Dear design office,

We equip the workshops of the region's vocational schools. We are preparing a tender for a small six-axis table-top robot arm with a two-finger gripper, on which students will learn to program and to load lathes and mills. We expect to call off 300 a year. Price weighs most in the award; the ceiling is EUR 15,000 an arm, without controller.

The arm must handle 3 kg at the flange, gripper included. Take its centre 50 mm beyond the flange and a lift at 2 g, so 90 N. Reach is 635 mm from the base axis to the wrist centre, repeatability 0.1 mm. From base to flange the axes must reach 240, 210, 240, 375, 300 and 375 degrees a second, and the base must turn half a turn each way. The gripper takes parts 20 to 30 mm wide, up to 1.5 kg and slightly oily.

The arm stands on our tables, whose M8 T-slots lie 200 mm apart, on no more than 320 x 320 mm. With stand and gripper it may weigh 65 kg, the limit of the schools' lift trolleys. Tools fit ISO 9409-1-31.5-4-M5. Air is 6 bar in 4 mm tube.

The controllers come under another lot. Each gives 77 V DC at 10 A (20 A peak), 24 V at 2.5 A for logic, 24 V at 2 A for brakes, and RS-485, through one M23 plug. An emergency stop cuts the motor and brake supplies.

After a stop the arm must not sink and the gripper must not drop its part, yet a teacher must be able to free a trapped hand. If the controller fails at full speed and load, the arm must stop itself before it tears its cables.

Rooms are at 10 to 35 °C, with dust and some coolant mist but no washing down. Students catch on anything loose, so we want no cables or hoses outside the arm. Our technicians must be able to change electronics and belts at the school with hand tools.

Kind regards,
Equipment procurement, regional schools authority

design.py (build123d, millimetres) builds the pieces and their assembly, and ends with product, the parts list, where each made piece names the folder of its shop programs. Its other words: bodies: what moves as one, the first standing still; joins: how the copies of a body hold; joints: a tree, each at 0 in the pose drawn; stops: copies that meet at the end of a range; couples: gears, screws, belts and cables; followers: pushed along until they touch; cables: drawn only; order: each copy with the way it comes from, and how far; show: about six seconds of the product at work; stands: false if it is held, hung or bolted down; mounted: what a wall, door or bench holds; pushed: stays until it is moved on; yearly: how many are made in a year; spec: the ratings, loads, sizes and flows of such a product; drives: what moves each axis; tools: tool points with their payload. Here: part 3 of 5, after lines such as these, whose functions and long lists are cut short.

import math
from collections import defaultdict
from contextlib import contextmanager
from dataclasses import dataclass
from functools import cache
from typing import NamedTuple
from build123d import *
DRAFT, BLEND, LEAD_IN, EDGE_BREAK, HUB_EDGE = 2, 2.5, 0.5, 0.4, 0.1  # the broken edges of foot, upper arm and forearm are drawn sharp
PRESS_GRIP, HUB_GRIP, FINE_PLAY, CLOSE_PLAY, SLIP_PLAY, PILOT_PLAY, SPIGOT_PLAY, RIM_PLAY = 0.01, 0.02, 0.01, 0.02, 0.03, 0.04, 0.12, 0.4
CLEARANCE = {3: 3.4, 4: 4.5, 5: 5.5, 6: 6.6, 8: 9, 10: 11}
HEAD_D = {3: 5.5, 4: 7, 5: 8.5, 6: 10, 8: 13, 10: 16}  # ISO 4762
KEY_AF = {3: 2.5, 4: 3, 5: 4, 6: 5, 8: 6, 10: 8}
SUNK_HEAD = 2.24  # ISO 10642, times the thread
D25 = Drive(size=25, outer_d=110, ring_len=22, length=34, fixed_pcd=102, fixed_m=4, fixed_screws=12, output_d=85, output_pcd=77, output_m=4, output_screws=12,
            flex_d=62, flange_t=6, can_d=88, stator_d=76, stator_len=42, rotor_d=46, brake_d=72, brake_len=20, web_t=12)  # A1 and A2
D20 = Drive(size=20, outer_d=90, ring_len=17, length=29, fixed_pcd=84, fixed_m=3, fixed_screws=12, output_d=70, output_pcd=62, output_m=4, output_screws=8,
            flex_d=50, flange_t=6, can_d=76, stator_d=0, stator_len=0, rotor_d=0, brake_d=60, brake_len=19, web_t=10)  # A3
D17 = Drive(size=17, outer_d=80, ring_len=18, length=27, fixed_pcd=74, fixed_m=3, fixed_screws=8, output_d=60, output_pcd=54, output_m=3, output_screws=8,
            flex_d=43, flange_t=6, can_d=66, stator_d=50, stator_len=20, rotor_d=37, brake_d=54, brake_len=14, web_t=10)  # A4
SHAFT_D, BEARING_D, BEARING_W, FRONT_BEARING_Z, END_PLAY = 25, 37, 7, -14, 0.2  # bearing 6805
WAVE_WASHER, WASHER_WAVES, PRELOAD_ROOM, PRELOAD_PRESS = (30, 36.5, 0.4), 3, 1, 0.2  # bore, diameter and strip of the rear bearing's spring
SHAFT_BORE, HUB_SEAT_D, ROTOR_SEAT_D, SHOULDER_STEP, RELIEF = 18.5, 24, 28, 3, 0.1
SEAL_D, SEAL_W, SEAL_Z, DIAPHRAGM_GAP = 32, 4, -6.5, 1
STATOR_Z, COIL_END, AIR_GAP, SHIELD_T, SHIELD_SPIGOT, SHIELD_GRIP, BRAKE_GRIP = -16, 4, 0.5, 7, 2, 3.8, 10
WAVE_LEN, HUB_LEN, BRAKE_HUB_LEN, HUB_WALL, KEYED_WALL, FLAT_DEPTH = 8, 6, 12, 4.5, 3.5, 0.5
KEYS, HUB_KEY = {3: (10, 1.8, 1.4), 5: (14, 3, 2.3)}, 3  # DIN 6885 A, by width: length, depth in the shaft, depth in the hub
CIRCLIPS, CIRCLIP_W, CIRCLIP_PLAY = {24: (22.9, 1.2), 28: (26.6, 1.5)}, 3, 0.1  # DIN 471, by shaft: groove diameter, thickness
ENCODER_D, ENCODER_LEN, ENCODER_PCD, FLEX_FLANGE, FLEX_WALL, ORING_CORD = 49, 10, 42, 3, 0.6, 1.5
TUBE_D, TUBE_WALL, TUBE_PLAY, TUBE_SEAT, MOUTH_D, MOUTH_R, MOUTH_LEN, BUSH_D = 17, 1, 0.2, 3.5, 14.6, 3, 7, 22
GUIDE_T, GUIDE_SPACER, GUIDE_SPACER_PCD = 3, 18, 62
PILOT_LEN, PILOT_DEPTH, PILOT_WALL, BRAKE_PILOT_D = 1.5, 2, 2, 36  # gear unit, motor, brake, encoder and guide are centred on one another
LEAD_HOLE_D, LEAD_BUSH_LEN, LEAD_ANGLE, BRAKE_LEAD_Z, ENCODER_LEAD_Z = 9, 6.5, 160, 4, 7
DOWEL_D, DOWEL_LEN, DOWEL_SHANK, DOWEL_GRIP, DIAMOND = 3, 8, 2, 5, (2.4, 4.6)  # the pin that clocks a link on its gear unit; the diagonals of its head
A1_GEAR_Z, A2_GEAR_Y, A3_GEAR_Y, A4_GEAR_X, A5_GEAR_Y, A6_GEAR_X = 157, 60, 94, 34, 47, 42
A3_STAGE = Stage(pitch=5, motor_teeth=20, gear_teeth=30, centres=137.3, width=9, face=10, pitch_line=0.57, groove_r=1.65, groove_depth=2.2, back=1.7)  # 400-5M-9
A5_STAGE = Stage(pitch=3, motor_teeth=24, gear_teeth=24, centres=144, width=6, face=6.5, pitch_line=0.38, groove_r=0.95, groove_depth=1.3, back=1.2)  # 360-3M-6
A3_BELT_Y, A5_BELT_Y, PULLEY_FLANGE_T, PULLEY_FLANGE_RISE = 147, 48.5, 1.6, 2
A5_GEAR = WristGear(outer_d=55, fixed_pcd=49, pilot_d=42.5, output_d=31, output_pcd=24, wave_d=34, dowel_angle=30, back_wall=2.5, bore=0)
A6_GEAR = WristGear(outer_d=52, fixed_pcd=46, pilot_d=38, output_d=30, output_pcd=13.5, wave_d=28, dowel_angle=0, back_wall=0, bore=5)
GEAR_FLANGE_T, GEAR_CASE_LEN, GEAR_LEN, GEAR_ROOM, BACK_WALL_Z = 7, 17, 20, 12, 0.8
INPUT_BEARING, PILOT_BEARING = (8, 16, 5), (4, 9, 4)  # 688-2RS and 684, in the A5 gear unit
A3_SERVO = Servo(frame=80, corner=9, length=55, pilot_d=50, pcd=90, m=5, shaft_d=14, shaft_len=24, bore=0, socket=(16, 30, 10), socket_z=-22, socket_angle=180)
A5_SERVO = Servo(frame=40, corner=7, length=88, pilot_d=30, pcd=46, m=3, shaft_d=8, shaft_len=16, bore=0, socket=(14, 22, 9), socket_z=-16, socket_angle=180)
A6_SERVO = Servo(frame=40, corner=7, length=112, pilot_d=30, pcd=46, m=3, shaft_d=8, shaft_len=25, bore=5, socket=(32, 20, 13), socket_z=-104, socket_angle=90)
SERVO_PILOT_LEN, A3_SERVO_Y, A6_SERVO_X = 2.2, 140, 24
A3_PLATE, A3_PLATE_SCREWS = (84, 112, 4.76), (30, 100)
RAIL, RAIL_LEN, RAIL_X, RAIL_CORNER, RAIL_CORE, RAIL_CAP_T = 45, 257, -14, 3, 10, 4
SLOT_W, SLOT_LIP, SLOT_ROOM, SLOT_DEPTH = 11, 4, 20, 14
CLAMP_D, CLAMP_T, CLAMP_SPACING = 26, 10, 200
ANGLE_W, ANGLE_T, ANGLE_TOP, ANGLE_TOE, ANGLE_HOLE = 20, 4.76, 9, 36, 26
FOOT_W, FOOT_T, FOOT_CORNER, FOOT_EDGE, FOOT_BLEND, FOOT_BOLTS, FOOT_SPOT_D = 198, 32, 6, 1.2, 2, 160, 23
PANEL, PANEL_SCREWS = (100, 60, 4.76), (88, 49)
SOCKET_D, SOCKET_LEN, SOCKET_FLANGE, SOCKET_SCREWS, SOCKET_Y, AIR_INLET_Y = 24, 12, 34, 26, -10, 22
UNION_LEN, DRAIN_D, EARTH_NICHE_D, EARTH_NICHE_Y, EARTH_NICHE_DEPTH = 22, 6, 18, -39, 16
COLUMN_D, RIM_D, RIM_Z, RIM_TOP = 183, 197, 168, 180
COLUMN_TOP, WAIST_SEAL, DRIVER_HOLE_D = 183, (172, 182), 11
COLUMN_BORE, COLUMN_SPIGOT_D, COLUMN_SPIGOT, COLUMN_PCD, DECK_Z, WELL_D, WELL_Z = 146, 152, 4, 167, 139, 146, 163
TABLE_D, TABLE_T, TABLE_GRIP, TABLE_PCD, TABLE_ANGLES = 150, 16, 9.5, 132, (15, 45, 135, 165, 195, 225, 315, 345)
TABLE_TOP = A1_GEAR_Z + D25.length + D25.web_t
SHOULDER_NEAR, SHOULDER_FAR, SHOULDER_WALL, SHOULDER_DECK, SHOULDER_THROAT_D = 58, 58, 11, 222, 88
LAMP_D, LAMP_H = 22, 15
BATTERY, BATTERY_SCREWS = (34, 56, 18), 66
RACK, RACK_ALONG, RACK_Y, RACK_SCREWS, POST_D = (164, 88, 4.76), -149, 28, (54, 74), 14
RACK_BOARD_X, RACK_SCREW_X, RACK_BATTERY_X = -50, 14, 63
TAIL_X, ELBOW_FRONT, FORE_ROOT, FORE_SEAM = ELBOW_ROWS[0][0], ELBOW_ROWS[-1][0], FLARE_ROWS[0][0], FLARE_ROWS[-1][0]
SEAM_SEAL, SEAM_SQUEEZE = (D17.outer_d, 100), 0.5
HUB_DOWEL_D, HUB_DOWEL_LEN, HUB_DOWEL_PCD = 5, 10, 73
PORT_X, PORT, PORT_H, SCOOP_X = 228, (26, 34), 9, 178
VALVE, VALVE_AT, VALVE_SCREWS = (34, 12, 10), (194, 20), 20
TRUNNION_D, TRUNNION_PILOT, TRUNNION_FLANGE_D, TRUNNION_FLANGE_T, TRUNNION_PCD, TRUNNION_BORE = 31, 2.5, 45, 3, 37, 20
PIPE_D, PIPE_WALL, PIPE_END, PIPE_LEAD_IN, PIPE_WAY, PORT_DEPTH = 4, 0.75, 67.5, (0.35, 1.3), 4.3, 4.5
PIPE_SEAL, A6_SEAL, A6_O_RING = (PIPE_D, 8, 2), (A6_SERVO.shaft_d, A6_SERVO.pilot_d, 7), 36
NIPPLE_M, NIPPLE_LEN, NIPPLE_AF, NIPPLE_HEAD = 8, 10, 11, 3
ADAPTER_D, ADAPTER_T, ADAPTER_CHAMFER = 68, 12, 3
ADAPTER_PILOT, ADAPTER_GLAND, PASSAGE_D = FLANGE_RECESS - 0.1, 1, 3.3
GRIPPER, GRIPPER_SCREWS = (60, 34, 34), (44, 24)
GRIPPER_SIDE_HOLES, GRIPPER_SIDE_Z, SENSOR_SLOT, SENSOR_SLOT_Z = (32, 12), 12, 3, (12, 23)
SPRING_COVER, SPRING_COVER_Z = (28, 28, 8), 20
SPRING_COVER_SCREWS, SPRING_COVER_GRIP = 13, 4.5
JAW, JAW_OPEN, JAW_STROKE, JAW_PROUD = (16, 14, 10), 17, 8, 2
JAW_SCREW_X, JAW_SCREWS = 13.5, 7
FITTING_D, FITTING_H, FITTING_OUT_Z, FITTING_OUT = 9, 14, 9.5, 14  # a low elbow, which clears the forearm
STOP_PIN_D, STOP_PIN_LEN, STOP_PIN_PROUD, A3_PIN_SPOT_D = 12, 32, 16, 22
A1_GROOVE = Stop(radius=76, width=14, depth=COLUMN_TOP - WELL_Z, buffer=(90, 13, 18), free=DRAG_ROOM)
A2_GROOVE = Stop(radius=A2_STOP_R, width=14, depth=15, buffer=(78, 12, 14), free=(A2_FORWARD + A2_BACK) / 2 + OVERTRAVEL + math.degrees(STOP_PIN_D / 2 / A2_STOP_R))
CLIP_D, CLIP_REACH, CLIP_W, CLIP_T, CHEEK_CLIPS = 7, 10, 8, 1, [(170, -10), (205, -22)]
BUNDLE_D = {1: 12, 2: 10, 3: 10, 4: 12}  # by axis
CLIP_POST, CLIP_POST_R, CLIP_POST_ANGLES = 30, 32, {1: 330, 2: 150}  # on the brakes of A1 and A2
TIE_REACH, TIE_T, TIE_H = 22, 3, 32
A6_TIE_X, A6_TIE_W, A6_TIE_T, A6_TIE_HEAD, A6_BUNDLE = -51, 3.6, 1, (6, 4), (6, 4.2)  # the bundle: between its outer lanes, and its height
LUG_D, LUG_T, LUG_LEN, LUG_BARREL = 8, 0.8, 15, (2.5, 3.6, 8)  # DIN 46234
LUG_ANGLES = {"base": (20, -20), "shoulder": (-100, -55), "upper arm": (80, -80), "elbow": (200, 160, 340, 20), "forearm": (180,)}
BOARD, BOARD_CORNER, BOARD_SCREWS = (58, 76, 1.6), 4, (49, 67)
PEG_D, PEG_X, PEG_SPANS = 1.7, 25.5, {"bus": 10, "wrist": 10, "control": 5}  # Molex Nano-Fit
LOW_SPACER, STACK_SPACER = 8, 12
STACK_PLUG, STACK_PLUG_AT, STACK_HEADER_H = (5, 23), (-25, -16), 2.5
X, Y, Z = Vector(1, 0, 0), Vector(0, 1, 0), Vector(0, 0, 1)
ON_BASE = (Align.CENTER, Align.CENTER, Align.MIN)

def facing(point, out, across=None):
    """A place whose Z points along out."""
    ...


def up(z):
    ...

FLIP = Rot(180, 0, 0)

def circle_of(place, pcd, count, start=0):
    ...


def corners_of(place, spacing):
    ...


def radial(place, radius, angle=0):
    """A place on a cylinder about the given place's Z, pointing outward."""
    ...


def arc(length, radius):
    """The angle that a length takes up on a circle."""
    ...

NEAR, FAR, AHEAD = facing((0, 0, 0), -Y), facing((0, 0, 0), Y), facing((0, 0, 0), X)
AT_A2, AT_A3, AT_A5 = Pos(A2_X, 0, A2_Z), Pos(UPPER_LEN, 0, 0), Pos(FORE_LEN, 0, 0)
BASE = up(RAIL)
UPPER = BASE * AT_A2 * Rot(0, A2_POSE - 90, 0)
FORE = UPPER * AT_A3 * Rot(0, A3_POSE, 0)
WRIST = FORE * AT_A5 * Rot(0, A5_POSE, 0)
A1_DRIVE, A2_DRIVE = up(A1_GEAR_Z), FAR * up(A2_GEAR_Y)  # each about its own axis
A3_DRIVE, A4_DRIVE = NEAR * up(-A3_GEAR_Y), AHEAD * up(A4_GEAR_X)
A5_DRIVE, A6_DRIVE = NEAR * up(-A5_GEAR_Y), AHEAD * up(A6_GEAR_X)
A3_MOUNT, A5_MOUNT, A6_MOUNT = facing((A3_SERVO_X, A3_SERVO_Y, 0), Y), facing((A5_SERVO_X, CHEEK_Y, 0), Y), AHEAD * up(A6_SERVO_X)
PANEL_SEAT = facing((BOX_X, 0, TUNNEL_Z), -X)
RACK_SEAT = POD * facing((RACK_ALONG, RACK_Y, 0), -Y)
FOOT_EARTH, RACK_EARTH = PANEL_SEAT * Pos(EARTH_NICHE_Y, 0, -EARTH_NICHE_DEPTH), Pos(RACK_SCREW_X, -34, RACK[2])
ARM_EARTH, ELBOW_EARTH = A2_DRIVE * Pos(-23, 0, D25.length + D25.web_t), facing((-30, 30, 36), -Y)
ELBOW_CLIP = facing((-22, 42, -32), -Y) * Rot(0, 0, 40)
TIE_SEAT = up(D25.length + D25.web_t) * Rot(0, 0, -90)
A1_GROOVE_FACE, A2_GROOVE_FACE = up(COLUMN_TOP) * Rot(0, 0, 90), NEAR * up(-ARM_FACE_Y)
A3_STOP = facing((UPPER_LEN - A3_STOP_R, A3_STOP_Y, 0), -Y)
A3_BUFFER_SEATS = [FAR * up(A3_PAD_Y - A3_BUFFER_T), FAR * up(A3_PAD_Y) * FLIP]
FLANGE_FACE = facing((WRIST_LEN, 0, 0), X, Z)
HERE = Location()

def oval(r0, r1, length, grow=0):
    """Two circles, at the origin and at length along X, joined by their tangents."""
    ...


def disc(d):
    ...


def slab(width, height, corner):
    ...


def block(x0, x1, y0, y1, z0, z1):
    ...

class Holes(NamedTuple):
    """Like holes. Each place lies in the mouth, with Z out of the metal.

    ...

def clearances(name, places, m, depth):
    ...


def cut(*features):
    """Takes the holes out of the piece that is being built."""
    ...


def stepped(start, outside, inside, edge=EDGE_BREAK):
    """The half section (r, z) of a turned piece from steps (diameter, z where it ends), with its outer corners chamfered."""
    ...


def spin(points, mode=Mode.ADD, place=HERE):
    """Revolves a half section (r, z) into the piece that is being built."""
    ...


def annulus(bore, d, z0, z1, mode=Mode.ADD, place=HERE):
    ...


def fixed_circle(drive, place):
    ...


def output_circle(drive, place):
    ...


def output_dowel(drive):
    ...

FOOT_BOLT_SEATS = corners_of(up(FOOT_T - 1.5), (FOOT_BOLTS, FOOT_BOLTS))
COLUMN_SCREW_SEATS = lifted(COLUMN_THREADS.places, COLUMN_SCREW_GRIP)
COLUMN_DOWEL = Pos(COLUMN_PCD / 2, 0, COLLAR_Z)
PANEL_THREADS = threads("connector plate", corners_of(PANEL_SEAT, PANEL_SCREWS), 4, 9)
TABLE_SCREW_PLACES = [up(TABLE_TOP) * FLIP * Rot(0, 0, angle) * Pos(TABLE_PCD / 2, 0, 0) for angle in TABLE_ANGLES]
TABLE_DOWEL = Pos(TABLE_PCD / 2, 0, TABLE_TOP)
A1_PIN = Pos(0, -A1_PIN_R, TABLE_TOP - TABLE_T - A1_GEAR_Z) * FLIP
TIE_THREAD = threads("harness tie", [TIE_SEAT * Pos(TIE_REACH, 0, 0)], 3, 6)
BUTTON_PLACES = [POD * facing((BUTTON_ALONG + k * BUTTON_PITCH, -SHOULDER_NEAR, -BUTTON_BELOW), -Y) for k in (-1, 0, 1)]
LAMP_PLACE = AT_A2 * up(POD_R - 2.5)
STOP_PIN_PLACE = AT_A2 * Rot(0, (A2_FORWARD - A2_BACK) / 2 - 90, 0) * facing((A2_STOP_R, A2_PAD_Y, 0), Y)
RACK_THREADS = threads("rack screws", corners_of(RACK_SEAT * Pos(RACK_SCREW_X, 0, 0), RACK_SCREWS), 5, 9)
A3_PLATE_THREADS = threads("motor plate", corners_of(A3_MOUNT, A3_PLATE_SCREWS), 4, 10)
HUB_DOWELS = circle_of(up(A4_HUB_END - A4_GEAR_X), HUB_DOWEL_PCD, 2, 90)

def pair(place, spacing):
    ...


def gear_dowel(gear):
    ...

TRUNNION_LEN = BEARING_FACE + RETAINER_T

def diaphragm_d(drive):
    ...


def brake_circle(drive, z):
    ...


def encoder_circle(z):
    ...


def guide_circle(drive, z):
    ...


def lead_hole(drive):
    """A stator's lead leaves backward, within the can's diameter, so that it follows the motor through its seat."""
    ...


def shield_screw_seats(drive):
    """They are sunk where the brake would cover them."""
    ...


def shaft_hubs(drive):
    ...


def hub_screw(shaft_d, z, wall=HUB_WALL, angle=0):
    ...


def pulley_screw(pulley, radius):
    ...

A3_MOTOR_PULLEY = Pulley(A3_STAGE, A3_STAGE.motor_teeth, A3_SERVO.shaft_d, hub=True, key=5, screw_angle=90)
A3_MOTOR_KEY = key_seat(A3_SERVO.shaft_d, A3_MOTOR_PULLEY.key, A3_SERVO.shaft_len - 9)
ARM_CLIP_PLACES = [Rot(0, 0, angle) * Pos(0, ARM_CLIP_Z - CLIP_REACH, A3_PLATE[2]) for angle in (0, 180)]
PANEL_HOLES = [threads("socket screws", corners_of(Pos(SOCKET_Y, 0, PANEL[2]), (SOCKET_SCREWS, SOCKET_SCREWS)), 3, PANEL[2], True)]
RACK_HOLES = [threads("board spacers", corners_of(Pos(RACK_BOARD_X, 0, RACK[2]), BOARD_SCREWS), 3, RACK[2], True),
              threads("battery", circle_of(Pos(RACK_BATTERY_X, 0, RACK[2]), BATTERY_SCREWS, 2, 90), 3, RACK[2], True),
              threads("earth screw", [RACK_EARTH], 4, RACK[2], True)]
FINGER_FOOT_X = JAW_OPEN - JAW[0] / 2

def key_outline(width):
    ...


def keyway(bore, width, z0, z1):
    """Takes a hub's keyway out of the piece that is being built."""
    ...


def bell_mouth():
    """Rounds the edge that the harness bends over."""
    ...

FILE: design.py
def make_board(plugs):
    with BuildPart() as part:
        with BuildSketch():
            RectangleRounded(*BOARD[:2], BOARD_CORNER)
            with GridLocations(*BOARD_SCREWS, 2, 2):
                Circle(1.6, mode=Mode.SUBTRACT)
            with Locations([(PEG_X, y + side * PEG_SPANS[name] / 2) for name, y in plugs.items() if name in PEG_SPANS for side in (-1, 1)]):
                Circle(PEG_D / 2, mode=Mode.SUBTRACT)
        extrude(amount=BOARD[2])
    return part.part


# ================================================================ bought units of the drives
def o_ring_bores(drive):
    return drive.fixed_pcd - 12, drive.flex_d + 3


def o_ring_groove(bore, place):
    annulus(bore - 0.5, bore + 2 * ORING_CORD + 0.5, -0.8 * ORING_CORD, 0, Mode.SUBTRACT, place)


def raceway(drive, play):
    """The V of the crossed rollers, between the rings of the output bearing."""
    r, z = drive.output_d / 2 + 0.5 + play, (FLEX_FLANGE + drive.ring_len) / 2
    return [(r, FLEX_FLANGE + 0.5), (r, z - 3), (r + 3, z), (r, z + 3), (r, drive.ring_len - 0.5)]


def make_flexspline(drive):
    r, pilot, rim, diaphragm = drive.flex_d / 2, diaphragm_d(drive) / 2, (drive.outer_d - PILOT_PLAY) / 2, PILOT_DEPTH + FLEX_WALL
    with BuildPart() as part:
        spin([(r - FLEX_WALL, PILOT_DEPTH), (pilot, PILOT_DEPTH), (pilot, 0), (rim, 0), (rim, FLEX_FLANGE), (pilot, FLEX_FLANGE), (pilot, diaphragm), (r, diaphragm),
              (r, drive.length - 1), (r - FLEX_WALL, drive.length - 1)])
        o_ring_groove(o_ring_bores(drive)[0], FLIP)
        cut(clearances("screws", fixed_circle(drive, up(FLEX_FLANGE)), drive.fixed_m, FLEX_FLANGE))
    return part.part


def make_roller_ring(drive):
    race, rim = raceway(drive, 0.04), (drive.outer_d - PILOT_PLAY) / 2
    with BuildPart() as part:
        spin([(race[0][0] + 0.5, FLEX_FLANGE), (rim, FLEX_FLANGE), (rim, drive.ring_len - LEAD_IN), (rim - LEAD_IN, drive.ring_len), (race[0][0] + 0.5, drive.ring_len), *race[::-1]])
        cut(clearances("screws", fixed_circle(drive, up(drive.ring_len)), drive.fixed_m, drive.ring_len))
    return part.part


def output_threads(drive):
    return Holes("output", output_circle(drive, up(drive.length)), "flat", drive.output_m, 10)


def make_circular_spline(drive):
    bore, r = drive.flex_d / 2 + 0.1, (drive.output_d - PILOT_PLAY) / 2
    with BuildPart() as part:
        spin([(bore + 1, FLEX_FLANGE + 0.5), *raceway(drive, 0), (r, drive.ring_len), (r, drive.length - LEAD_IN), (r - LEAD_IN, drive.length), (bore, drive.length),
              (bore, drive.wave_z - 2), (bore + 1, drive.wave_z - 2)])
        o_ring_groove(o_ring_bores(drive)[1], up(drive.length))
        cut(output_threads(drive), Holes("dowel", [output_dowel(drive)], "flat", DOWEL_D, DOWEL_LEN / 2))
    return part.part


def make_wave_generator(drive):
    hub = shaft_hubs(drive)["wave"]
    with BuildPart() as part:
        spin(stepped(hub.shoulder, [(hub.d + 2 * KEYED_WALL, drive.wave_z), (drive.flex_d - 2 * FLEX_WALL - 0.2, hub.end)], [(hub.d, hub.end)], HUB_EDGE))
        keyway(hub.d, HUB_KEY, hub.shoulder, hub.end)
    return part.part


A6_WAVE_SCREW = hub_screw(A6_SERVO.shaft_d, 1 - HUB_LEN / 2)


def make_a6_wave_generator():
    with BuildPart() as part:
        spin(stepped(1 - HUB_LEN, [(A6_SERVO.shaft_d + 2 * HUB_WALL, 1), (A6_GEAR.wave_d - 0.2, 1 + WAVE_LEN)], [(A6_SERVO.shaft_d + SLIP_PLAY, 1 + WAVE_LEN)]))
        cut(A6_WAVE_SCREW)
    return part.part


def make_stator(drive):
    bore, back = drive.rotor_d + 2 * AIR_GAP, STATOR_Z - drive.stator_len
    with BuildPart() as part:
        annulus(bore, drive.stator_d - SLIP_PLAY, back + COIL_END, STATOR_Z - COIL_END)
        with Locations((0, 0, back)), PolarLocations((bore + drive.stator_d) / 4 - 0.75, 12):  # coils
            Box((drive.stator_d - bore) / 2 - 2.5, bore / 5, drive.stator_len, align=ON_BASE)
    return part.part


def make_rotor(drive):
    with BuildPart() as part:
        annulus(ROTOR_SEAT_D, drive.rotor_d, STATOR_Z - drive.stator_len + COIL_END, STATOR_Z - COIL_END)
    return part.part


def clip_post(axis):
    return up(D25.brake_end) * Rot(0, 0, CLIP_POST_ANGLES[axis]) * Pos(CLIP_POST_R, 0, 0) * FLIP


def brake_threads(drive):
    posts = [clip_post(axis) for axis in CLIP_POST_ANGLES] if drive is D25 else []
    return Holes("encoder and clip post", encoder_circle(drive.brake_end) + posts, "flat", 3, 7.5)


def make_brake(drive):
    hub, seats = shaft_hubs(drive)["brake"], brake_circle(drive, drive.brake_z - BRAKE_GRIP)
    bore = hub.d + 2 * KEYED_WALL + 2
    with BuildPart() as part:
        spin(stepped(drive.brake_end, [(drive.brake_d, drive.brake_z)], [(bore, hub.shoulder - 4.7), (drive.brake_d - 15, hub.shoulder - 1.3), (bore, drive.brake_z)]))
        cut(Holes("screw seats", seats, "flat", 6, 0, above=drive.brake_len), clearances("screws", seats, 3, BRAKE_GRIP))
        if drive.stator_len:
            cut(brake_threads(drive), Holes("pilots", [up(drive.brake_z), up(drive.brake_end) * FLIP], "flat", BRAKE_PILOT_D, PILOT_LEN + END_PLAY))
    return part.part


def make_brake_disc(drive):
    hub = shaft_hubs(drive)["brake"]
    outer = hub.d + 2 * KEYED_WALL
    with BuildPart() as part:
        spin(stepped(hub.end, [(outer, hub.shoulder - 4.5), (drive.brake_d - 16, hub.shoulder - 1.5), (outer, hub.shoulder)], [(hub.d, hub.shoulder)], HUB_EDGE))
        keyway(hub.d, HUB_KEY, hub.shoulder, hub.end)
    return part.part


ENCODER_SCREW = hub_screw(HUB_SEAT_D, ENCODER_LEN - 3.5, KEYED_WALL, -45)
ENCODER_THREADS = Holes("tube guide", guide_circle(D25, 0), "flat", 3, 6)


def make_encoder():
    bore = HUB_SEAT_D + 2 * KEYED_WALL + 2
    with BuildPart() as part:
        spin(stepped(0, [(ENCODER_D, ENCODER_LEN), (BRAKE_PILOT_D - PILOT_PLAY, ENCODER_LEN + PILOT_LEN)], [(bore, 1.5), (ENCODER_PCD - 4.5, 4), (bore, ENCODER_LEN + PILOT_LEN)]))
        cut(clearances("screws", encoder_circle(0), 3, ENCODER_LEN), ENCODER_THREADS, ENCODER_SCREW._replace(d=CLEARANCE[3], above=ENCODER_D / 2))
    return part.part


def make_encoder_disc():
    outer = HUB_SEAT_D + 2 * KEYED_WALL
    with BuildPart() as part:
        spin(stepped(1, [(outer, 2), (ENCODER_PCD - 5.5, 3.5), (outer, ENCODER_LEN - 0.5)], [(HUB_SEAT_D, ENCODER_LEN - 0.5)]))
        cut(ENCODER_SCREW)
    return part.part


def make_gear_case(gear):
    """Circular spline and the outer ring of the output bearing; for a belt input, closed by a wall with the input bearing's seat."""
    _, seat, width = INPUT_BEARING
    with BuildPart() as part:
        spin(stepped(0, [(gear.outer_d - PILOT_PLAY, GEAR_FLANGE_T), (gear.pilot_d - PILOT_PLAY, GEAR_CASE_LEN)],
                     [(gear.wave_d + 1.4, GEAR_ROOM), (gear.wave_d + 4.08, GEAR_CASE_LEN - 2), (gear.output_d + 0.04, GEAR_CASE_LEN)], 0.3))
        if gear.back_wall:
            spin(stepped(BACK_WALL_Z, [(gear.wave_d + 4, gear.back_wall), (seat + 4, BACK_WALL_Z + width)], [(seat, BACK_WALL_Z + width)], 0))
        else:
            o_ring_groove(A6_O_RING, FLIP)
        cut(clearances("screws", circle_of(up(GEAR_FLANGE_T), gear.fixed_pcd, 6), 3, GEAR_FLANGE_T))
    return part.part


def cup_threads(gear):
    return Holes("output", circle_of(up(GEAR_LEN), gear.output_pcd, 6), "flat", 3, 6)


def make_gear_output(gear):
    """Flexspline cup and output flange."""
    with BuildPart() as part:
        spin(stepped(gear.back_wall + 1, [(gear.wave_d + 2 * FLEX_WALL, GEAR_ROOM + 0.04), (gear.wave_d + 4, GEAR_CASE_LEN - 2.04), (gear.output_d - PILOT_PLAY, GEAR_LEN)],
                     [(gear.wave_d, GEAR_ROOM), (gear.bore, GEAR_LEN)], 0.3))
        if gear.back_wall:
            extrude(up(GEAR_ROOM) * disc(PILOT_BEARING[1]), PILOT_BEARING[2], mode=Mode.SUBTRACT)
        cut(cup_threads(gear), Holes("dowel", [gear_dowel(gear)], "flat", DOWEL_D, DOWEL_LEN / 2))
    return part.part


def flat_on(shaft_d, z0, z1):
    add(block(shaft_d / 2 - FLAT_DEPTH, shaft_d, -shaft_d, shaft_d, z0, z1), mode=Mode.SUBTRACT)


def make_gear_input():
    """Wave generator of A5 on its own shaft, between the sealed input bearing and the pilot bearing."""
    end, collar, tip = A5_GEAR_Y - A5_BELT_Y - A5_STAGE.face, BACK_WALL_Z + INPUT_BEARING[2], GEAR_ROOM + PILOT_BEARING[2] - 0.5
    with BuildPart() as part:
        spin(stepped(end, [(A5_SERVO.shaft_d, collar + 0.05), (A5_SERVO.shaft_d + 2, collar + 0.5), (A5_GEAR.wave_d - 0.08, GEAR_ROOM - 0.7),
                           (PILOT_BEARING[0] + 1.5, GEAR_ROOM - 0.05), (PILOT_BEARING[0], tip)], [(0, tip)], 0.3))
        flat_on(A5_SERVO.shaft_d, end, 0)
    return part.part


def make_gear_bearing(bore, d, width):
    with BuildPart() as part:
        annulus(bore + SLIP_PLAY, d, 0, width)
    return part.part


def servo_threads(servo):
    return Holes("flange", circle_of(HERE, servo.pcd, 4, 45), "flat", servo.m, 9)


def servo_socket(servo):
    return radial(up(servo.socket_z), servo.frame / 2, servo.socket_angle)


A6_AIR_PORT = Holes("air port", [up(-A6_SERVO.length) * Rot(0, 180, 0)], "flat", NIPPLE_M, NIPPLE_LEN + 1, fine=True)
NIPPLE_PORT = Holes("air port", [up(NIPPLE_HEAD)], "flat", 5, PORT_DEPTH)


def make_servo(servo):
    with BuildPart() as part:
        extrude(slab(servo.frame, servo.frame, servo.corner), -0.7 * servo.length)
        extrude(slab(servo.frame - 1, servo.frame - 1, servo.corner + 2), -servo.length)  # encoder cap
        chamfer(part.faces().sort_by(Axis.Z)[0].edges(), 2)
        extrude(disc(servo.pilot_d - PILOT_PLAY), SERVO_PILOT_LEN)
        extrude(servo_socket(servo) * up(-3) * slab(*servo.socket[:2], 4), servo.socket[2] + 3)
        spin(stepped(-0.6 * servo.length, [(servo.frame / 2 + 1, -10), (servo.shaft_d + 0.08, SERVO_PILOT_LEN)], [(0, SERVO_PILOT_LEN)], 0), Mode.SUBTRACT)
        cut(servo_threads(servo))
        if servo.bore:
            cut(A6_AIR_PORT, A6_AIR_PORT._replace(d=PIPE_WAY, depth=servo.length / 2))
    return part.part


def make_servo_rotor(servo, key=0):
    with BuildPart() as part:
        spin(stepped(0.1 - 0.6 * servo.length, [(servo.frame / 2, -10.1), (servo.shaft_d, servo.shaft_len)], [(servo.bore, servo.shaft_len)]))
        if key:
            extrude(A3_MOTOR_KEY * key_outline(key), key, mode=Mode.SUBTRACT)
        elif servo.bore:  # a short flat, which the hub covers
            z = A6_GEAR_X - A6_SERVO_X + A6_WAVE_SCREW.places[0].position.Z
            flat_on(servo.shaft_d, z - 2, z + 2)
        else:
            flat_on(servo.shaft_d, 6, servo.shaft_len)
    return part.part


def make_belt(stage):
    """Its back, on the tips of both pulleys."""
    outline = stage.tip_r(stage.motor_teeth), stage.tip_r(stage.gear_teeth), stage.centres
    with BuildPart() as part:
        extrude(oval(*outline, stage.back), stage.width)
        extrude(oval(*outline, 0.02), stage.width, mode=Mode.SUBTRACT)
    return part.part


# ================================================================ standard parts
def make_bearing_ring(outer):
    span = BEARING_D - SHAFT_D
    bore, d = (SHAFT_D + 0.36 * span, BEARING_D) if outer else (SHAFT_D, SHAFT_D + 0.32 * span)
    with BuildPart() as part:
        spin(stepped(0, [(d, BEARING_W)], [(bore, BEARING_W)], 0.3))
    return part.part


def make_wave_washer():
    """Its troughs press on the end shield, and its crests on the rear bearing's outer ring."""
    (bore, d, thick), sections = WAVE_WASHER, 8
    rise = PRELOAD_ROOM + 2 * PRELOAD_PRESS - thick
    with BuildPart() as part:
        for k in range(sections + 1):
            with BuildSketch(Plane.XZ.rotated((0, 0, 360 / WASHER_WAVES * k / sections))), Locations((bore / 2, rise * math.sin(math.pi * k / sections) ** 2)):
                Rectangle((d - bore) / 2, thick, align=Align.MIN)
        wave = loft(mode=Mode.PRIVATE)
        with PolarLocations(0, WASHER_WAVES):
            add(wave)
    return part.part


def make_shaft_seal(shaft_d, d, width=SEAL_W):
    r, rim, t = shaft_d / 2 - 0.2, d / 2 + 0.1, width / 4
    with BuildPart() as part:
        spin([(r + 0.6 * t, 0), (rim, 0), (rim, width), (rim - t, width), (rim - t, t), (r + 1.4 * t, t), (r + t, 3 * t), (r, 3 * t), (r, 2.4 * t)])
    return part.part


def make_seam_seal(seat_d, d, gap):
    """Its lip is drawn free, standing into the link that turns on it."""
    bore, rim = seat_d / 2 - 0.9, d / 2
    with BuildPart() as part:
        spin([(bore, 0), (rim, 0), (rim, gap + SEAM_SQUEEZE), (rim - 1.5, gap + SEAM_SQUEEZE), (rim - 3, gap - 1), (bore, gap - 1)])
    return part.part


def make_o_ring(bore, cord=ORING_CORD):
    with BuildPart() as part:
        Torus((bore + cord) / 2, cord / 2)
    return part.part


def make_key(width):
    with BuildPart() as part:
        extrude(key_outline(width), width)
    return part.part


def make_circlip(shaft_d):
    bore, thick = CIRCLIPS[shaft_d]
    with BuildPart() as part:
        with BuildSketch():
            Circle(bore / 2 + CIRCLIP_W)
            Circle(bore / 2, mode=Mode.SUBTRACT)
            Rectangle(bore, 2, align=(Align.MAX, Align.CENTER), mode=Mode.SUBTRACT)
            with PolarLocations((bore + CIRCLIP_W) / 2, 2, 168, 48):
                Circle(0.9, mode=Mode.SUBTRACT)
        extrude(amount=thick)
    return part.part


def make_hole_plug():
    with BuildPart() as part:
        spin(stepped(-8, [(DRIVER_HOLE_D + 0.6, 0), (DRIVER_HOLE_D + 2, 2)], [(DRIVER_HOLE_D - 3.4, 0), (0, 2)]))
    return part.part


def make_ring_lug():
    bore, d, length = LUG_BARREL
    barrel = facing((LUG_LEN, 0, d / 2), -X)
    with BuildPart() as part:
        with BuildSketch():
            Circle(LUG_D / 2)
            Rectangle(LUG_LEN - length + 1, bore, align=(Align.MIN, Align.CENTER))
            Circle(2.15, mode=Mode.SUBTRACT)
        extrude(amount=LUG_T)
        extrude(barrel * disc(d), length)
        extrude(barrel * disc(bore), length - 2, mode=Mode.SUBTRACT)
    return part.part


def make_pipe_nipple():
    with BuildPart() as part:
        with BuildSketch():
            RegularPolygon(NIPPLE_AF / 2, 6, major_radius=False)
        extrude(amount=NIPPLE_HEAD)
        extrude(disc(NIPPLE_M), -NIPPLE_LEN)
        cut(NIPPLE_PORT, NIPPLE_PORT._replace(d=PIPE_D + RELIEF, depth=NIPPLE_HEAD + NIPPLE_LEN))
    return part.part


def make_stacking_connector(height):
    with BuildPart() as part:
        Box(*STACK_PLUG, height, align=ON_BASE)
    return part.part


def hex_socket(af, z, depth):
    with BuildSketch(Plane.XY.offset(z), mode=Mode.PRIVATE) as key:
        RegularPolygon(af / 2, 6, major_radius=False)
    extrude(key.sketch, -depth, mode=Mode.SUBTRACT)


def shank(m, length):
    tip = min(0.12 * m, 0.6)
    return [(0, -length), (m / 2 - tip, -length), (m / 2, tip - length)]


def make_cap_screw(m, length):
    r = HEAD_D[m] / 2
    with BuildPart() as part:
        spin([*shank(m, length), (m / 2, 0), (r, 0), (r, 0.9 * m), (r - 0.085 * m, m), (0, m)])
        hex_socket(KEY_AF[m], m, 0.55 * m)
    return part.part


def make_sunk_screw(m, length):
    r = SUNK_HEAD * m / 2
    with BuildPart() as part:
        spin([*shank(m, length), (m / 2, m / 2 - r), (r, 0), (0, 0)])
        hex_socket(KEY_AF[m] - 0.5, 0, 0.44 * m)
    return part.part


def make_set_screw(m, length):
    with BuildPart() as part:
        spin([*shank(m, length), (m / 2, 0), (0, 0)])
        hex_socket(m / 2, 0, 0.52 * m)
    return part.part


def make_washer(bore, d, t):
    with BuildPart() as part:
        annulus(bore, d, 0, t)
    return part.part


def make_dowel(d, length):
    with BuildPart() as part:
        spin(stepped(0, [(d, length)], [(0, length)], d / 10))
    return part.part


def make_diamond_pin():
    """Its head is relieved toward the pilot that centres the link, so that it only clocks it. Pressed home, the head sits on the link."""
    with BuildPart() as part:
        spin(stepped(DOWEL_GRIP - DOWEL_LEN, [(DOWEL_D - CLOSE_PLAY, 0), (DOWEL_SHANK + CLOSE_PLAY, DOWEL_GRIP)], [(0, DOWEL_GRIP)], DOWEL_D / 10))
        with BuildSketch():
            Circle(DOWEL_D)
            Polygon((DIAMOND[0] / 2, 0), (0, DIAMOND[1] / 2), (-DIAMOND[0] / 2, 0), (0, -DIAMOND[1] / 2), mode=Mode.SUBTRACT)
        extrude(amount=-DOWEL_LEN, mode=Mode.SUBTRACT)
    return part.part


def make_thin_nut():
    with BuildPart() as part:
        with BuildSketch():
            RegularPolygon(9, 6, major_radius=False)
            Circle(6, mode=Mode.SUBTRACT)
        extrude(amount=6)
    return part.part


SPACER_STUD = 5


def spacer_thread(length):
    return Holes("screw", [up(length)], "flat", 3, 6)


def make_spacer(length):
    with BuildPart() as part:
        with BuildSketch():
            RegularPolygon(2.75, 6, major_radius=False)
        extrude(amount=length)
        extrude(disc(3), -SPACER_STUD)
        cut(spacer_thread(length))
    return part.part


def slot_nut_thread(m):
    return Holes("screw", [up(-SLOT_LIP)], "flat", m, 8)


def make_slot_nut(m):
    half = SLOT_ROOM / 2 - 0.3
    with BuildPart() as part:
        with BuildSketch(Plane.YZ):
            Polygon((half, -SLOT_LIP), (-half, -SLOT_LIP), (-half, -2 * SLOT_LIP), (4 - half, -3 * SLOT_LIP), (half - 4, -3 * SLOT_LIP), (half, -2 * SLOT_LIP), align=None)
        extrude(amount=10, both=True)
        cut(slot_nut_thread(m))
    return part.part


def make_rail_cap():
    with BuildPart() as part:
        extrude(slab(RAIL, RAIL, RAIL_CORNER), RAIL_CAP_T)
        fillet(part.faces().sort_by(Axis.Z)[-1].edges(), 1.5)
        extrude(disc(RAIL_CORE + 0.04), -10)
    return part.part


def make_base_socket():
    with BuildPart() as part:
        extrude(slab(SOCKET_FLANGE, SOCKET_FLANGE, 3), 3)
        spin(stepped(-SOCKET_LEN, [(SOCKET_D, 18)], [(0, 6), (SOCKET_D - 4, 18)]))
        with Locations((0, 0, 6)):
            with PolarLocations(6, 10):
                Cylinder(0.8, 8, align=ON_BASE)
            with Locations((0, SOCKET_D / 2 - 2)):  # key
                Box(2, 2, 11, align=ON_BASE)
        cut(clearances("screws", corners_of(up(3), (SOCKET_SCREWS, SOCKET_SCREWS)), 3, 3))
    return part.part


def make_air_fitting():
    outlet = facing((0, 0, FITTING_OUT_Z), X)
    with BuildPart() as part:
        spin(stepped(-4, [(5, 0), (FITTING_D, FITTING_H)], [(0, FITTING_H)]))
        extrude(outlet * disc(FITTING_D - 1), FITTING_OUT)
        extrude(up(-4) * disc(2.5), 4 + FITTING_OUT_Z, mode=Mode.SUBTRACT)
        extrude(outlet * up(-2) * disc(4), FITTING_OUT + 2, mode=Mode.SUBTRACT)
    return part.part


def make_button():
    with BuildPart() as part:
        spin(stepped(-SHOULDER_WALL - 3, [(8, 0), (13, 3), (8, 6)], [(0, 6)], 0.8))
    return part.part


def make_lamp():
    with BuildPart() as part:
        Cylinder(LAMP_D / 2, LAMP_H, align=ON_BASE)
        fillet(part.edges().sort_by(Axis.Z)[-1], LAMP_D / 2 - 2)
        extrude(disc(12), -SHOULDER_WALL - 1)
    return part.part


def make_air_inlet():
    with BuildPart() as part:
        with BuildSketch():
            RegularPolygon(7, 6, major_radius=False)
            Circle(4, mode=Mode.SUBTRACT)
        extrude(amount=5)
        spin(stepped(-UNION_LEN, [(12, 2), (10, 9)], [(4, 12 - UNION_LEN), (3, -3), (4, 9)]))
    return part.part


def make_harness_tie():
    bundle, post = TUBE_D - 2 * TUBE_WALL, BUSH_D / 2 + 1
    with BuildPart() as part:
        add(block(post, TIE_REACH + CLIP_W / 2, -CLIP_W / 2, CLIP_W / 2, 0, TIE_T))
        add(block(post, post + 5, -CLIP_W / 2, CLIP_W / 2, 0, TIE_H))
        add(block(bundle / 2 + 0.5, post, -CLIP_W / 2, CLIP_W / 2, TIE_H - 5, TIE_H))
        annulus(bundle, bundle + 3, TIE_H - 5, TIE_H)
        cut(clearances("screw", [Pos(TIE_REACH, 0, TIE_T)], 3, TIE_T))
    return part.part


def make_cable_tie():
    """It straps the leads and the hose to the flank of the A6 motor, which swings through the fork."""
    flat, (lanes, height) = A6_SERVO.frame / 2 - A6_SERVO.corner, A6_BUNDLE
    with BuildPart() as part:
        with BuildSketch():
            Polygon((flat, flat), (-flat, flat), (-flat - height, lanes / 2), (-flat - height, -lanes / 2), (-flat, -flat), (flat, -flat), align=None)
            held = offset(amount=A6_SERVO.corner)
            offset(amount=A6_TIE_T)
            with Locations((0, (A6_SERVO.frame + A6_TIE_HEAD[1]) / 2)):
                Rectangle(*A6_TIE_HEAD)
            add(held, mode=Mode.SUBTRACT)
        extrude(amount=A6_TIE_W / 2, both=True)
    return part.part


def make_battery():
    with BuildPart() as part:
        extrude(slab(*BATTERY[:2], 3), BATTERY[2])
        extrude(slab(12, BATTERY_SCREWS + 10, 4), 3)
        cut(clearances("screws", circle_of(up(3), BATTERY_SCREWS, 2, 90), 3, 3))
    return part.part


def make_tool_socket():
    with BuildPart() as part:
        extrude(slab(*PORT, PORT[0] / 2 - 0.5), PORT_H)
        fillet(part.faces().sort_by(Axis.Z)[-1].edges(), 3)
        spin(stepped(-12, [(12, PORT_H + 3)], [(0, PORT_H + 3)]))
        cut(Holes("contacts", [up(PORT_H + 3)], "flat", 8, 6))
    return part.part


def make_valve():
    with BuildPart() as part:
        extrude(slab(*VALVE[:2], 1), VALVE[2])
        cut(clearances("screws", pair(up(VALVE[2]), VALVE_SCREWS), 3, VALVE[2]))
    return part.part


def make_cable_bush():
    r, catch = TRUNNION_BORE / 2 - 0.1, -TRUNNION_LEN - 0.1
    with BuildPart() as part:
        spin([(r - 1, catch - 1.5), (r - 0.3, catch - 1.5), (r + 0.5, catch), (r, catch), (r, 0), (r + 2, 0), (r + 2, 1), (r - 0.6, 1), (r - 1, 0.6)])
        with Locations((0, 0, catch - 2)), PolarLocations(r, 4, 45):
            Box(4, 2, -catch, align=ON_BASE, mode=Mode.SUBTRACT)
    return part.part


def make_tube_bush():
    with BuildPart() as part:
        spin(stepped(0, [(BUSH_D, MOUTH_LEN)], [(TUBE_D - 0.08, TUBE_SEAT), (MOUTH_D, MOUTH_LEN)]))
        bell_mouth()
    return part.part


def make_lead_bush():
    with BuildPart() as part:
        annulus(LEAD_HOLE_D - 0.8, LEAD_HOLE_D + 0.08, -LEAD_BUSH_LEN, 0)
    return part.part


def make_cable_clip(d):
    with BuildPart() as part:
        with BuildSketch(Plane.YZ):
            with Locations((-CLIP_W / 2, 0)):
                Rectangle(CLIP_REACH + CLIP_W / 2, 2 * CLIP_T, align=Align.MIN)
            with Locations((CLIP_REACH, d / 2 + CLIP_T)):
                Circle(d / 2 + CLIP_T)
                Circle(d / 2, mode=Mode.SUBTRACT)
        extrude(amount=CLIP_W / 2, both=True)
        cut(clearances("screw", [up(2 * CLIP_T)], 3, 2 * CLIP_T))
    return part.part


def jaw_section(play):
    with BuildSketch(Plane.YZ, mode=Mode.PRIVATE) as tee:
        with Locations((0, GRIPPER[2] + JAW_PROUD - JAW[2] - play)):
            Rectangle(JAW[1] + 2 * play, JAW[2] + 2 * play, align=(Align.CENTER, Align.MIN))
            Rectangle(JAW[1] + 2 + 2 * play, 3 + 2 * play, align=(Align.CENTER, Align.MIN))
    return tee.sketch


GRIPPER_SCREW_SEATS = corners_of(up(GRIPPER[2] - 6), GRIPPER_SCREWS)[::2]
GRIPPER_PORT = Holes("air port", [FLIP], "flat", PASSAGE_D, 6)  # in the mounting face
SPRING_COVER_SEAT = facing((-GRIPPER[0] / 2, 0, SPRING_COVER_Z), -X, Y)
SPRING_COVER_THREADS = Holes("spring cover", circle_of(SPRING_COVER_SEAT, SPRING_COVER_SCREWS, 2), "flat", 3, 7)
JAW_THREADS = Holes("finger", circle_of(Pos(JAW_SCREW_X, 0, GRIPPER[2] + JAW_PROUD), JAW_SCREWS, 2, 90), "flat", 3, 6)


def make_gripper_cover():
    """It houses the closing spring."""
    with BuildPart() as part:
        extrude(slab(*SPRING_COVER[:2], 4), SPRING_COVER[2])
        chamfer(part.faces().sort_by(Axis.Z)[-1].edges(), 2)
        seats = circle_of(up(SPRING_COVER_GRIP), SPRING_COVER_SCREWS, 2)
        cut(Holes("screw seats", seats, "flat", 6.2, 0, above=SPRING_COVER[2]), clearances("screws", seats, 3, SPRING_COVER_GRIP))
    return part.part


def make_gripper_body():
    with BuildPart() as part:
        extrude(slab(*GRIPPER[:2], 2), GRIPPER[2])
        for angle in (0, 180):
            extrude(Rot(0, 0, angle) * Pos(FINGER_FOOT_X - JAW_STROKE, 0, 0) * jaw_section(0.04), JAW[0] + JAW_STROKE, mode=Mode.SUBTRACT)
        with Locations(*[(0, side * GRIPPER[1] / 2, z) for side in (1, -1) for z in SENSOR_SLOT_Z]):
            Box(GRIPPER[0], SENSOR_SLOT, SENSOR_SLOT, mode=Mode.SUBTRACT)
        cut(clearances("side mounting", corners_of(facing((0, -GRIPPER[1] / 2, GRIPPER_SIDE_Z), -Y), GRIPPER_SIDE_HOLES), 3, 5))
        cut(Holes("screw seats", GRIPPER_SCREW_SEATS, "flat", 7.4, 0, above=6), clearances("screws", GRIPPER_SCREW_SEATS, 4, GRIPPER[2]), GRIPPER_PORT, SPRING_COVER_THREADS)
    return part.part


def make_gripper_jaw():
    with BuildPart() as part:
        extrude(Pos(FINGER_FOOT_X, 0, 0) * jaw_section(0), JAW[0])
        cut(JAW_THREADS)
    return part.part


# ================================================================ assembly: each copy's place, body and step
PLACES, BODIES, JOINS, STEPS, LUGS = defaultdict(list), defaultdict(list, base=[]), [], [[]], {}


def point(place, at=(0, 0, 0)):
    return [round(c, 4) for c in (place * Pos(at)).position]


def way(place, along=Z):
    return [round(c, 6) for c in ((place * Pos(along)).position - place.position).normalized()]


def new_copy(piece, body, place):
    PLACES[piece].append(place)
    BODIES[body].append(f"{piece}-{len(PLACES[piece])}")
    return BODIES[body][-1]


def put(piece, body, places, side=Z, travel=30, **joins):
    """One step: copies of a piece come in from that side of their place. Gives the name of the last one."""
    places = places if isinstance(places, list) else [places]
    names = [new_copy(piece, body, place) for place in places]
    STEPS[-1].append({"put": names, "from": way(places[0], side), "travel": travel})
    JOINS.extend([name, other, how] for name in names for how, other in joins.items())
    return names[-1]


def put_unit(parts, side=Z, travel=60):
    names = [new_copy(*part) for part in parts]
    STEPS[-1].append({"put": names, "from": way(parts[0][2], side), "travel": travel})
    return names


def screws(size, body, frame, places, z=0, kind="Screw"):
    put(f"{kind} {size}", body, [frame * place * up(z) for place in places], travel=int(size.split("x")[1]) + 10)


def radial_screws(size, body, frame, places, z=0, kind="Screw"):
    for place in places:
        screws(size, body, frame, [place], z, kind)


def put_pulley(piece, pulley, body, place, side=Z):
    put(piece, body, place, side)
    screws("M3x5", body, place, [pulley_screw(pulley, pulley.shaft_d / 2 - FLAT_DEPTH * (not pulley.key))], 5, "Set screw")


def put_stop(body, place, housing):
    put("Stop pin", body, place * up(STOP_PIN_PROUD - STOP_PIN_LEN), press=housing)


def put_buffers(piece, body, face, stop, link):
    floor = face * up(-stop.depth)
    put(piece, body, [floor * up(stop.buffer[2]) * FLIP, floor], -Z, glue=link)


def earth_screw(body, place):
    """The ring lugs lie fanned out on bare metal, under a washer."""
    LUGS[body] = [place * Rot(0, 0, angle) * up(k * LUG_T) for k, angle in enumerate(LUG_ANGLES[body])]
    for lug_place in LUGS[body]:
        put("Ring lug", body, lug_place, travel=20)
    top = place * up(len(LUGS[body]) * LUG_T)
    put("Washer M4", body, top)
    screws("M4x12" if len(LUGS[body]) > 2 else "M4x8", body, HERE, [top], 0.8)


def put_clip(d, body, place):
    put(f"Cable clip {d}", body, place)
    screws("M3x6", body, HERE, [place], 2 * CLIP_T)


def put_rear_clip(axis, body, frame):
    """It stands on the brake and holds the whole bundle where this has turned out of the drive's tube."""
    put(f"Spacer {CLIP_POST}", body, frame * clip_post(axis), travel=25)
    put_clip(BUNDLE_D[axis], body, frame * clip_post(axis) * up(CLIP_POST) * Rot(0, 0, 180 - arc(CLIP_REACH, CLIP_POST_R)))


def put_tie(body, output):
    put("Harness tie", body, output * TIE_SEAT)
    screws("M3x8", body, output, TIE_THREAD.places, TIE_T)


@contextmanager
def group(name, place, side, travel):
    """What is put together on the bench, and then comes in as one."""
    STEPS.append([])
    yield
    steps = STEPS.pop()
    STEPS[-1] += [{"group": name, "steps": steps}, {"put": ["@" + name], "from": way(place, side), "travel": travel}]


def put_bearing(body, rotor, place, side):
    return put_unit([("Bearing 6805 outer ring", body, place), ("Bearing 6805 inner ring", rotor, place)], side, 70)


@contextmanager
def keyed(hub, rotor, frame, shaft):
    """The key goes in before the hub, and the circlip after it."""
    put("Key 3x3x10", rotor, frame * hub.key, travel=5)
    yield
    put(f"Circlip {hub.d}", rotor, frame * hub.circlip, travel=40, snap=shaft)


def put_brake(drive, body, rotor, frame, shaft):
    with keyed(shaft_hubs(drive)["brake"], rotor, frame, shaft):
        put_unit([(f"Brake {drive.brake_d}", body, frame), (f"Brake {drive.brake_d} disc", rotor, frame)], -Z)


def put_input(drive, body, rotor, frame):
    """The fast side of a hollow drive. The bearings are pressed onto the shaft by their inner rings, and slide into their seats."""
    size, brake_screws = drive.size, brake_circle(drive, drive.brake_z - BRAKE_GRIP)
    housing = put(f"Motor housing {size}" if drive.stator_len else "Input housing", body, frame)
    put(f"Shaft seal {SHAFT_D}", body, frame * up(SEAL_Z), -Z, 70, press=housing)
    if drive.stator_len:
        put(f"Stator {drive.stator_d}", body, frame, -Z, 60, glue=housing)
    with group(rotor + " shaft", frame, -Z, 110):
        shaft = put(f"Hollow shaft {size}", rotor, frame)
        if drive.stator_len:
            put(f"Rotor {drive.stator_d}", rotor, frame, -Z, 110, glue=shaft)
        else:
            put_brake(drive, body, rotor, frame, shaft)
        locating, front = put_bearing(body, rotor, frame * up(FRONT_BEARING_Z), Z)
        _, rear = put_bearing(body, rotor, frame * up(drive.rear_bearing_z), -Z)
    JOINS.extend([[front, shaft, "press"], [rear, shaft, "press"], [locating, housing, "glue"]])
    if not drive.stator_len:
        screws("M3x16", body, frame, brake_screws)
    with group(rotor + " shield", frame, -Z, 70):
        shield = put(f"End shield {size}", body, frame)
        if drive.stator_len:
            put("Wave washer", body, frame * up(drive.rear_seat_z - PRELOAD_PRESS), travel=15)
    put("Lead bush", body, frame * lead_hole(drive), travel=10, press=shield if drive.stator_len else housing)
    screws("M3x10" if drive.brake_d > drive.can_bore else "M3x12", body, frame, shield_screw_seats(drive))
    if drive.stator_len:
        put_brake(drive, body, rotor, frame, shaft)
        screws("M3x16", body, frame, brake_screws)
        encoder = frame * up(drive.guide_z)
        put_unit([("Encoder 25", body, encoder), ("Encoder 25 disc", rotor, encoder)], -Z, 40)
        screws("M3x16", body, encoder, encoder_circle(0))
        screws("M3x3", rotor, encoder, ENCODER_SCREW.places, 3 - KEYED_WALL - SLIP_PLAY / 2, "Set screw")
    with keyed(shaft_hubs(drive)["wave"], rotor, frame, shaft):
        put(f"Wave generator {size}", rotor, frame, Z, 40, press=shaft)
    return shaft

def put_guide(drive, body, frame, piece):
    put(piece, body, frame * up(drive.guide_z) * FLIP)
    seats = [frame * place for place in guide_circle(drive, drive.guide_z - GUIDE_T)]
    put("Washer M3", body, seats)
    screws("M3x8", body, HERE, seats, 0.5)


def put_gear(drive, body, frame, link, output, side):
    size = drive.size
    with group(link + " gear", frame, side, 110):
        put_unit([(f"Flexspline {size}", body, frame), (f"Roller bearing ring {size}", body, frame), (f"Circular spline {size}", link, output)])
        back, front = o_ring_bores(drive)
        put(f"O-ring {back}", body, frame * up(0.4 * ORING_CORD), -Z, 10)
        put(f"O-ring {front}", link, output * up(drive.length - 0.4 * ORING_CORD), Z, 10)


@contextmanager
def on_output(drive, piece, link, place, output, screw):
    """A link gets its seal and pins on the bench, is screwed to the gear unit and takes the cable tube."""
    with group(link + " with seal", output, Z, 60):
        name = put(piece, link, place)
        put("Diamond pin 3x8", link, output * output_dowel(drive), -Z, press=name)
        yield name
        put(f"Shaft seal {HUB_SEAT_D}", link, output * up(drive.length + SEAL_W + 1) * FLIP, Z, 40, press=name)
    screws(screw, link, output, output_circle(drive, up(drive.length + drive.web_t)))
    with group(link + " cable tube", output, Z, 210):
        tube = put(f"Cable tube {drive.size}", link, output, glue=name)
        put("Tube bush", link, output * up(drive.length + drive.web_t), press=tube)


def put_drive(drive, body, rotor, frame, link, output, screw):
    with group(rotor + " motor", frame, Z, 150):
        put_input(drive, body, rotor, frame)
        put_guide(drive, body, frame, "Tube guide")
    put_gear(drive, body, frame, link, output, Z)
    screws(screw, body, frame, fixed_circle(drive, up(drive.ring_len)))


def put_boards(body, place, pieces):
    """The pins of each board go into the stacking connector of the one before it; the last has a plain header."""
    boards = []
    for piece in pieces:
        length = STACK_SPACER if boards else LOW_SPACER
        put(f"Spacer {length}", body, corners_of(place, BOARD_SCREWS), travel=15)
        boards.append(place * up(length))
        board = put(piece, body, boards[-1], travel=80)
        place = boards[-1] * up(BOARD[2])
        put("Stacking connector" if len(boards) < len(pieces) else "Stacking header", body, place * Pos(STACK_PLUG_AT), solder=board)
    screws("M3x6", body, HERE, corners_of(place, BOARD_SCREWS))
    return boards


def put_servo(axis, body, mount, servo, plate, screw):
    put_unit([(f"{axis} motor", body, mount), (f"{axis} motor shaft", f"{axis} rotor", mount)])
    put(f"{axis} motor plate", body, mount)
    screws(screw, body, mount, servo_threads(servo).places, plate[2])


A1, A2, A3 = BASE * A1_DRIVE, BASE * AT_A2 * A2_DRIVE, UPPER * AT_A3 * A3_DRIVE
A4, A5, A6 = FORE * A4_DRIVE, FORE * AT_A5 * A5_DRIVE, WRIST * A6_DRIVE
TOOL = WRIST * FLANGE_FACE
HAND = TOOL * up(ADAPTER_T)
NIPPLE = WRIST * A6_MOUNT * A6_AIR_PORT.places[0]
FITTING = NIPPLE * up(NIPPLE_HEAD)

# The harness grows with the arm: each joint is threaded, the largest plug first, before its clips, ties and earth screws go on.
# Column with A1, and the shoulder housing, screwed on from below through the column
put("Column", "base", BASE)
put_drive(D25, "base", "A1 rotor", A1, "shoulder", A1, "M4x35")
put_buffers("A1 buffer", "base", BASE * A1_GROOVE_FACE, A1_GROOVE, "Column-1")
put("Waist seal", "base", BASE * up(RIM_TOP), press="Column-1")
put("Drag block", "drag block", BASE * up(WELL_Z) * Rot(0, 0, 90), travel=40)
with on_output(D25, "Turntable", "shoulder", A1, A1, "M4x20") as table:
    put_stop("shoulder", A1 * A1_PIN, table)
    put("Dowel 6x16", "shoulder", BASE * TABLE_DOWEL * up(-8), press=table)
put_tie("shoulder", A1)
put("Shoulder", "shoulder", BASE)
screws("M6x20", "shoulder", BASE, TABLE_SCREW_PLACES, TABLE_GRIP)
put("Hole plug", "base", [BASE * place * up(TABLE_TOP - DECK_Z) for place in TABLE_SCREW_PLACES], travel=80, press="Column-1")
put_rear_clip(1, "base", A1)

# Foot and stand. The harness's tails hang out of the tunnel as the foot goes on, and are connected at its mouth.
with group("foot", BASE, -Z, 80):
    put("Foot", "base", BASE)
    put("Dowel 6x16", "base", BASE * COLUMN_DOWEL * up(-8), press="Foot-1")
screws("M8x80", "base", BASE, COLUMN_SCREW_SEATS)
earth_screw("base", BASE * FOOT_EARTH)
with group("connector plate", PANEL_SEAT, Z, 40):
    put("Connector plate", "base", BASE * PANEL_SEAT)
    put("Air inlet", "base", BASE * PANEL_SEAT * Pos(AIR_INLET_Y, 0, PANEL[2]))
    put("Socket nut", "base", BASE * PANEL_SEAT * Pos(AIR_INLET_Y, 0, 0) * FLIP)
    put("Base socket", "base", BASE * PANEL_SEAT * Pos(SOCKET_Y, 0, PANEL[2]))
    screws("M3x6", "base", BASE * PANEL_SEAT, PANEL_HOLES[0].places, 3)
screws("M4x12", "base", BASE, PANEL_THREADS.places, PANEL[2])
for flank in (-1, 1):
    rail = facing((RAIL_X, flank * FOOT_BOLTS / 2, RAIL / 2), X)
    clamps = [facing((RAIL_X + x * CLAMP_SPACING / 2, flank * (FOOT_BOLTS + RAIL) / 2, RAIL / 2), Y * flank, Z) for x in (-1, 1)]
    with group("near rail" if flank < 0 else "far rail", BASE, -Z, 30):
        put("Rail", "base", rail)
        for end in (-1, 1):
            put("Slot nut M10", "base", BASE * Pos(end * FOOT_BOLTS / 2, flank * FOOT_BOLTS / 2, 0), X * end, 90)
        for end, clamp in zip((-1, 1), clamps):
            put("Slot nut M8", "base", clamp * Rot(0, 0, 90 * flank), X * end, 60)
            put("Table angle", "base", clamp)
            put("Clamp disc", "base", clamp * up(ANGLE_T))
            screws("M8x20", "base", HERE, [clamp], ANGLE_T + 4)
        for turn in (HERE, FLIP):
            put("Rail cap", "base", rail * turn * up(RAIL_LEN / 2), press=f"Rail-{len(PLACES['Rail'])}")
for seat in FOOT_BOLT_SEATS:
    for piece, height in (("Washer M10", 0), ("Screw M10x45", 2)):
        STEPS[-1].append({"put": [new_copy(piece, "base", BASE * seat * up(height))], "path": [[0, 0, 55], [0, seat.position.Y, 0]]})

# Shoulder with its amplifiers and A2
put("Brake button", "shoulder", [BASE * place for place in BUTTON_PLACES])
put("Power lamp", "shoulder", BASE * LAMP_PLACE)
put("Amplifier rack", "shoulder", BASE * RACK_SEAT, travel=140)
screws("M5x12", "shoulder", BASE, RACK_THREADS.places, RACK[2])
earth_screw("shoulder", BASE * RACK_SEAT * RACK_EARTH)
BATTERY_PLACE = BASE * RACK_SEAT * Pos(RACK_BATTERY_X, 0, RACK[2])
put("Encoder battery", "shoulder", BATTERY_PLACE, travel=130)
screws("M3x8", "shoulder", BASE * RACK_SEAT, RACK_HOLES[1].places, 3)
MAIN_BOARDS = put_boards("shoulder", BASE * RACK_SEAT * Pos(RACK_BOARD_X, 0, RACK[2]), ["Amplifier board"] * 3 + ["Power board"])
put_drive(D25, "shoulder", "A2 rotor", A2, "upper arm", UPPER * A2_DRIVE, "M4x35")
put_stop("shoulder", BASE * STOP_PIN_PLACE, "Shoulder-1")

# Upper arm with A3
with on_output(D25, "Upper arm", "upper arm", UPPER, UPPER * A2_DRIVE, "M4x20") as arm:
    put_buffers("A2 buffer", "upper arm", UPPER * A2_GROOVE_FACE, A2_GROOVE, arm)
    put_stop("upper arm", UPPER * A3_STOP, arm)
put_rear_clip(2, "shoulder", A2)
put_tie("upper arm", UPPER * A2_DRIVE)
earth_screw("upper arm", UPPER * ARM_EARTH)
put_gear(D20, "upper arm", A3, "elbow", FORE * A3_DRIVE, -Z)
with group("A3 input", A3, -Z, 120):
    shaft = put_input(D20, "upper arm", "A3 input", A3)
    with keyed(shaft_hubs(D20)["pulley"], "A3 input", A3, shaft):
        put("A3 gear pulley", "A3 input", A3 * up(A3_GEAR_Y - A3_BELT_Y) * FLIP)
    put(f"Spacer {GUIDE_SPACER}", "upper arm", [A3 * place for place in guide_circle(D20, D20.back)], travel=15)
screws("M3x30", "upper arm", A3, fixed_circle(D20, up(-D20.flange_t) * FLIP))
with group("A3 motor", UPPER * A3_MOUNT, Z, 90):
    put_servo("A3", "upper arm", UPPER * A3_MOUNT, A3_SERVO, A3_PLATE, "M5x12")
    put("Cable clip 7", "upper arm", [UPPER * A3_MOUNT * place for place in ARM_CLIP_PLACES])
    put("Key 5x5x14", "A3 rotor", UPPER * A3_MOUNT * A3_MOTOR_KEY, travel=5)
    screws("M3x6", "upper arm", UPPER * A3_MOUNT, ARM_CLIP_PLACES, 2 * CLIP_T)
put("Washer M4", "upper arm", [UPPER * place * up(A3_PLATE[2]) for place in A3_PLATE_THREADS.places])
screws("M4x12", "upper arm", UPPER, A3_PLATE_THREADS.places, A3_PLATE[2] + 0.8)
put("A3 belt", "upper arm", UPPER * A3_MOUNT * up(A3_BELT_Y - A3_SERVO_Y + (A3_STAGE.face - A3_STAGE.width) / 2))
put_pulley("A3 motor pulley", A3_MOTOR_PULLEY, "A3 rotor", UPPER * A3_MOUNT * up(A3_BELT_Y + A3_STAGE.face - A3_SERVO_Y) * FLIP, -Z)
put_guide(D20, "upper arm", A3, "A3 tube guide")

# Elbow housing with A4
with on_output(D20, "Elbow housing", "elbow", FORE, FORE * A3_DRIVE, "M4x16") as elbow:
    put("A3 buffer", "elbow", [FORE * seat for seat in A3_BUFFER_SEATS], glue=elbow)
put_clip(BUNDLE_D[3], "elbow", FORE * ELBOW_CLIP)
put_drive(D17, "elbow", "A4 rotor", A4, "forearm", A4, "M3x30")
put("Seam seal", "elbow", FORE * AHEAD * up(ELBOW_FRONT), press="Roller bearing ring 17-1")

# Forearm with A5
with on_output(D17, "Forearm hub", "forearm", A4, A4, "M3x16") as hub:
    put("Dowel 5x10", "forearm", [A4 * place * up(-HUB_DOWEL_LEN / 2) for place in HUB_DOWELS], press=hub)
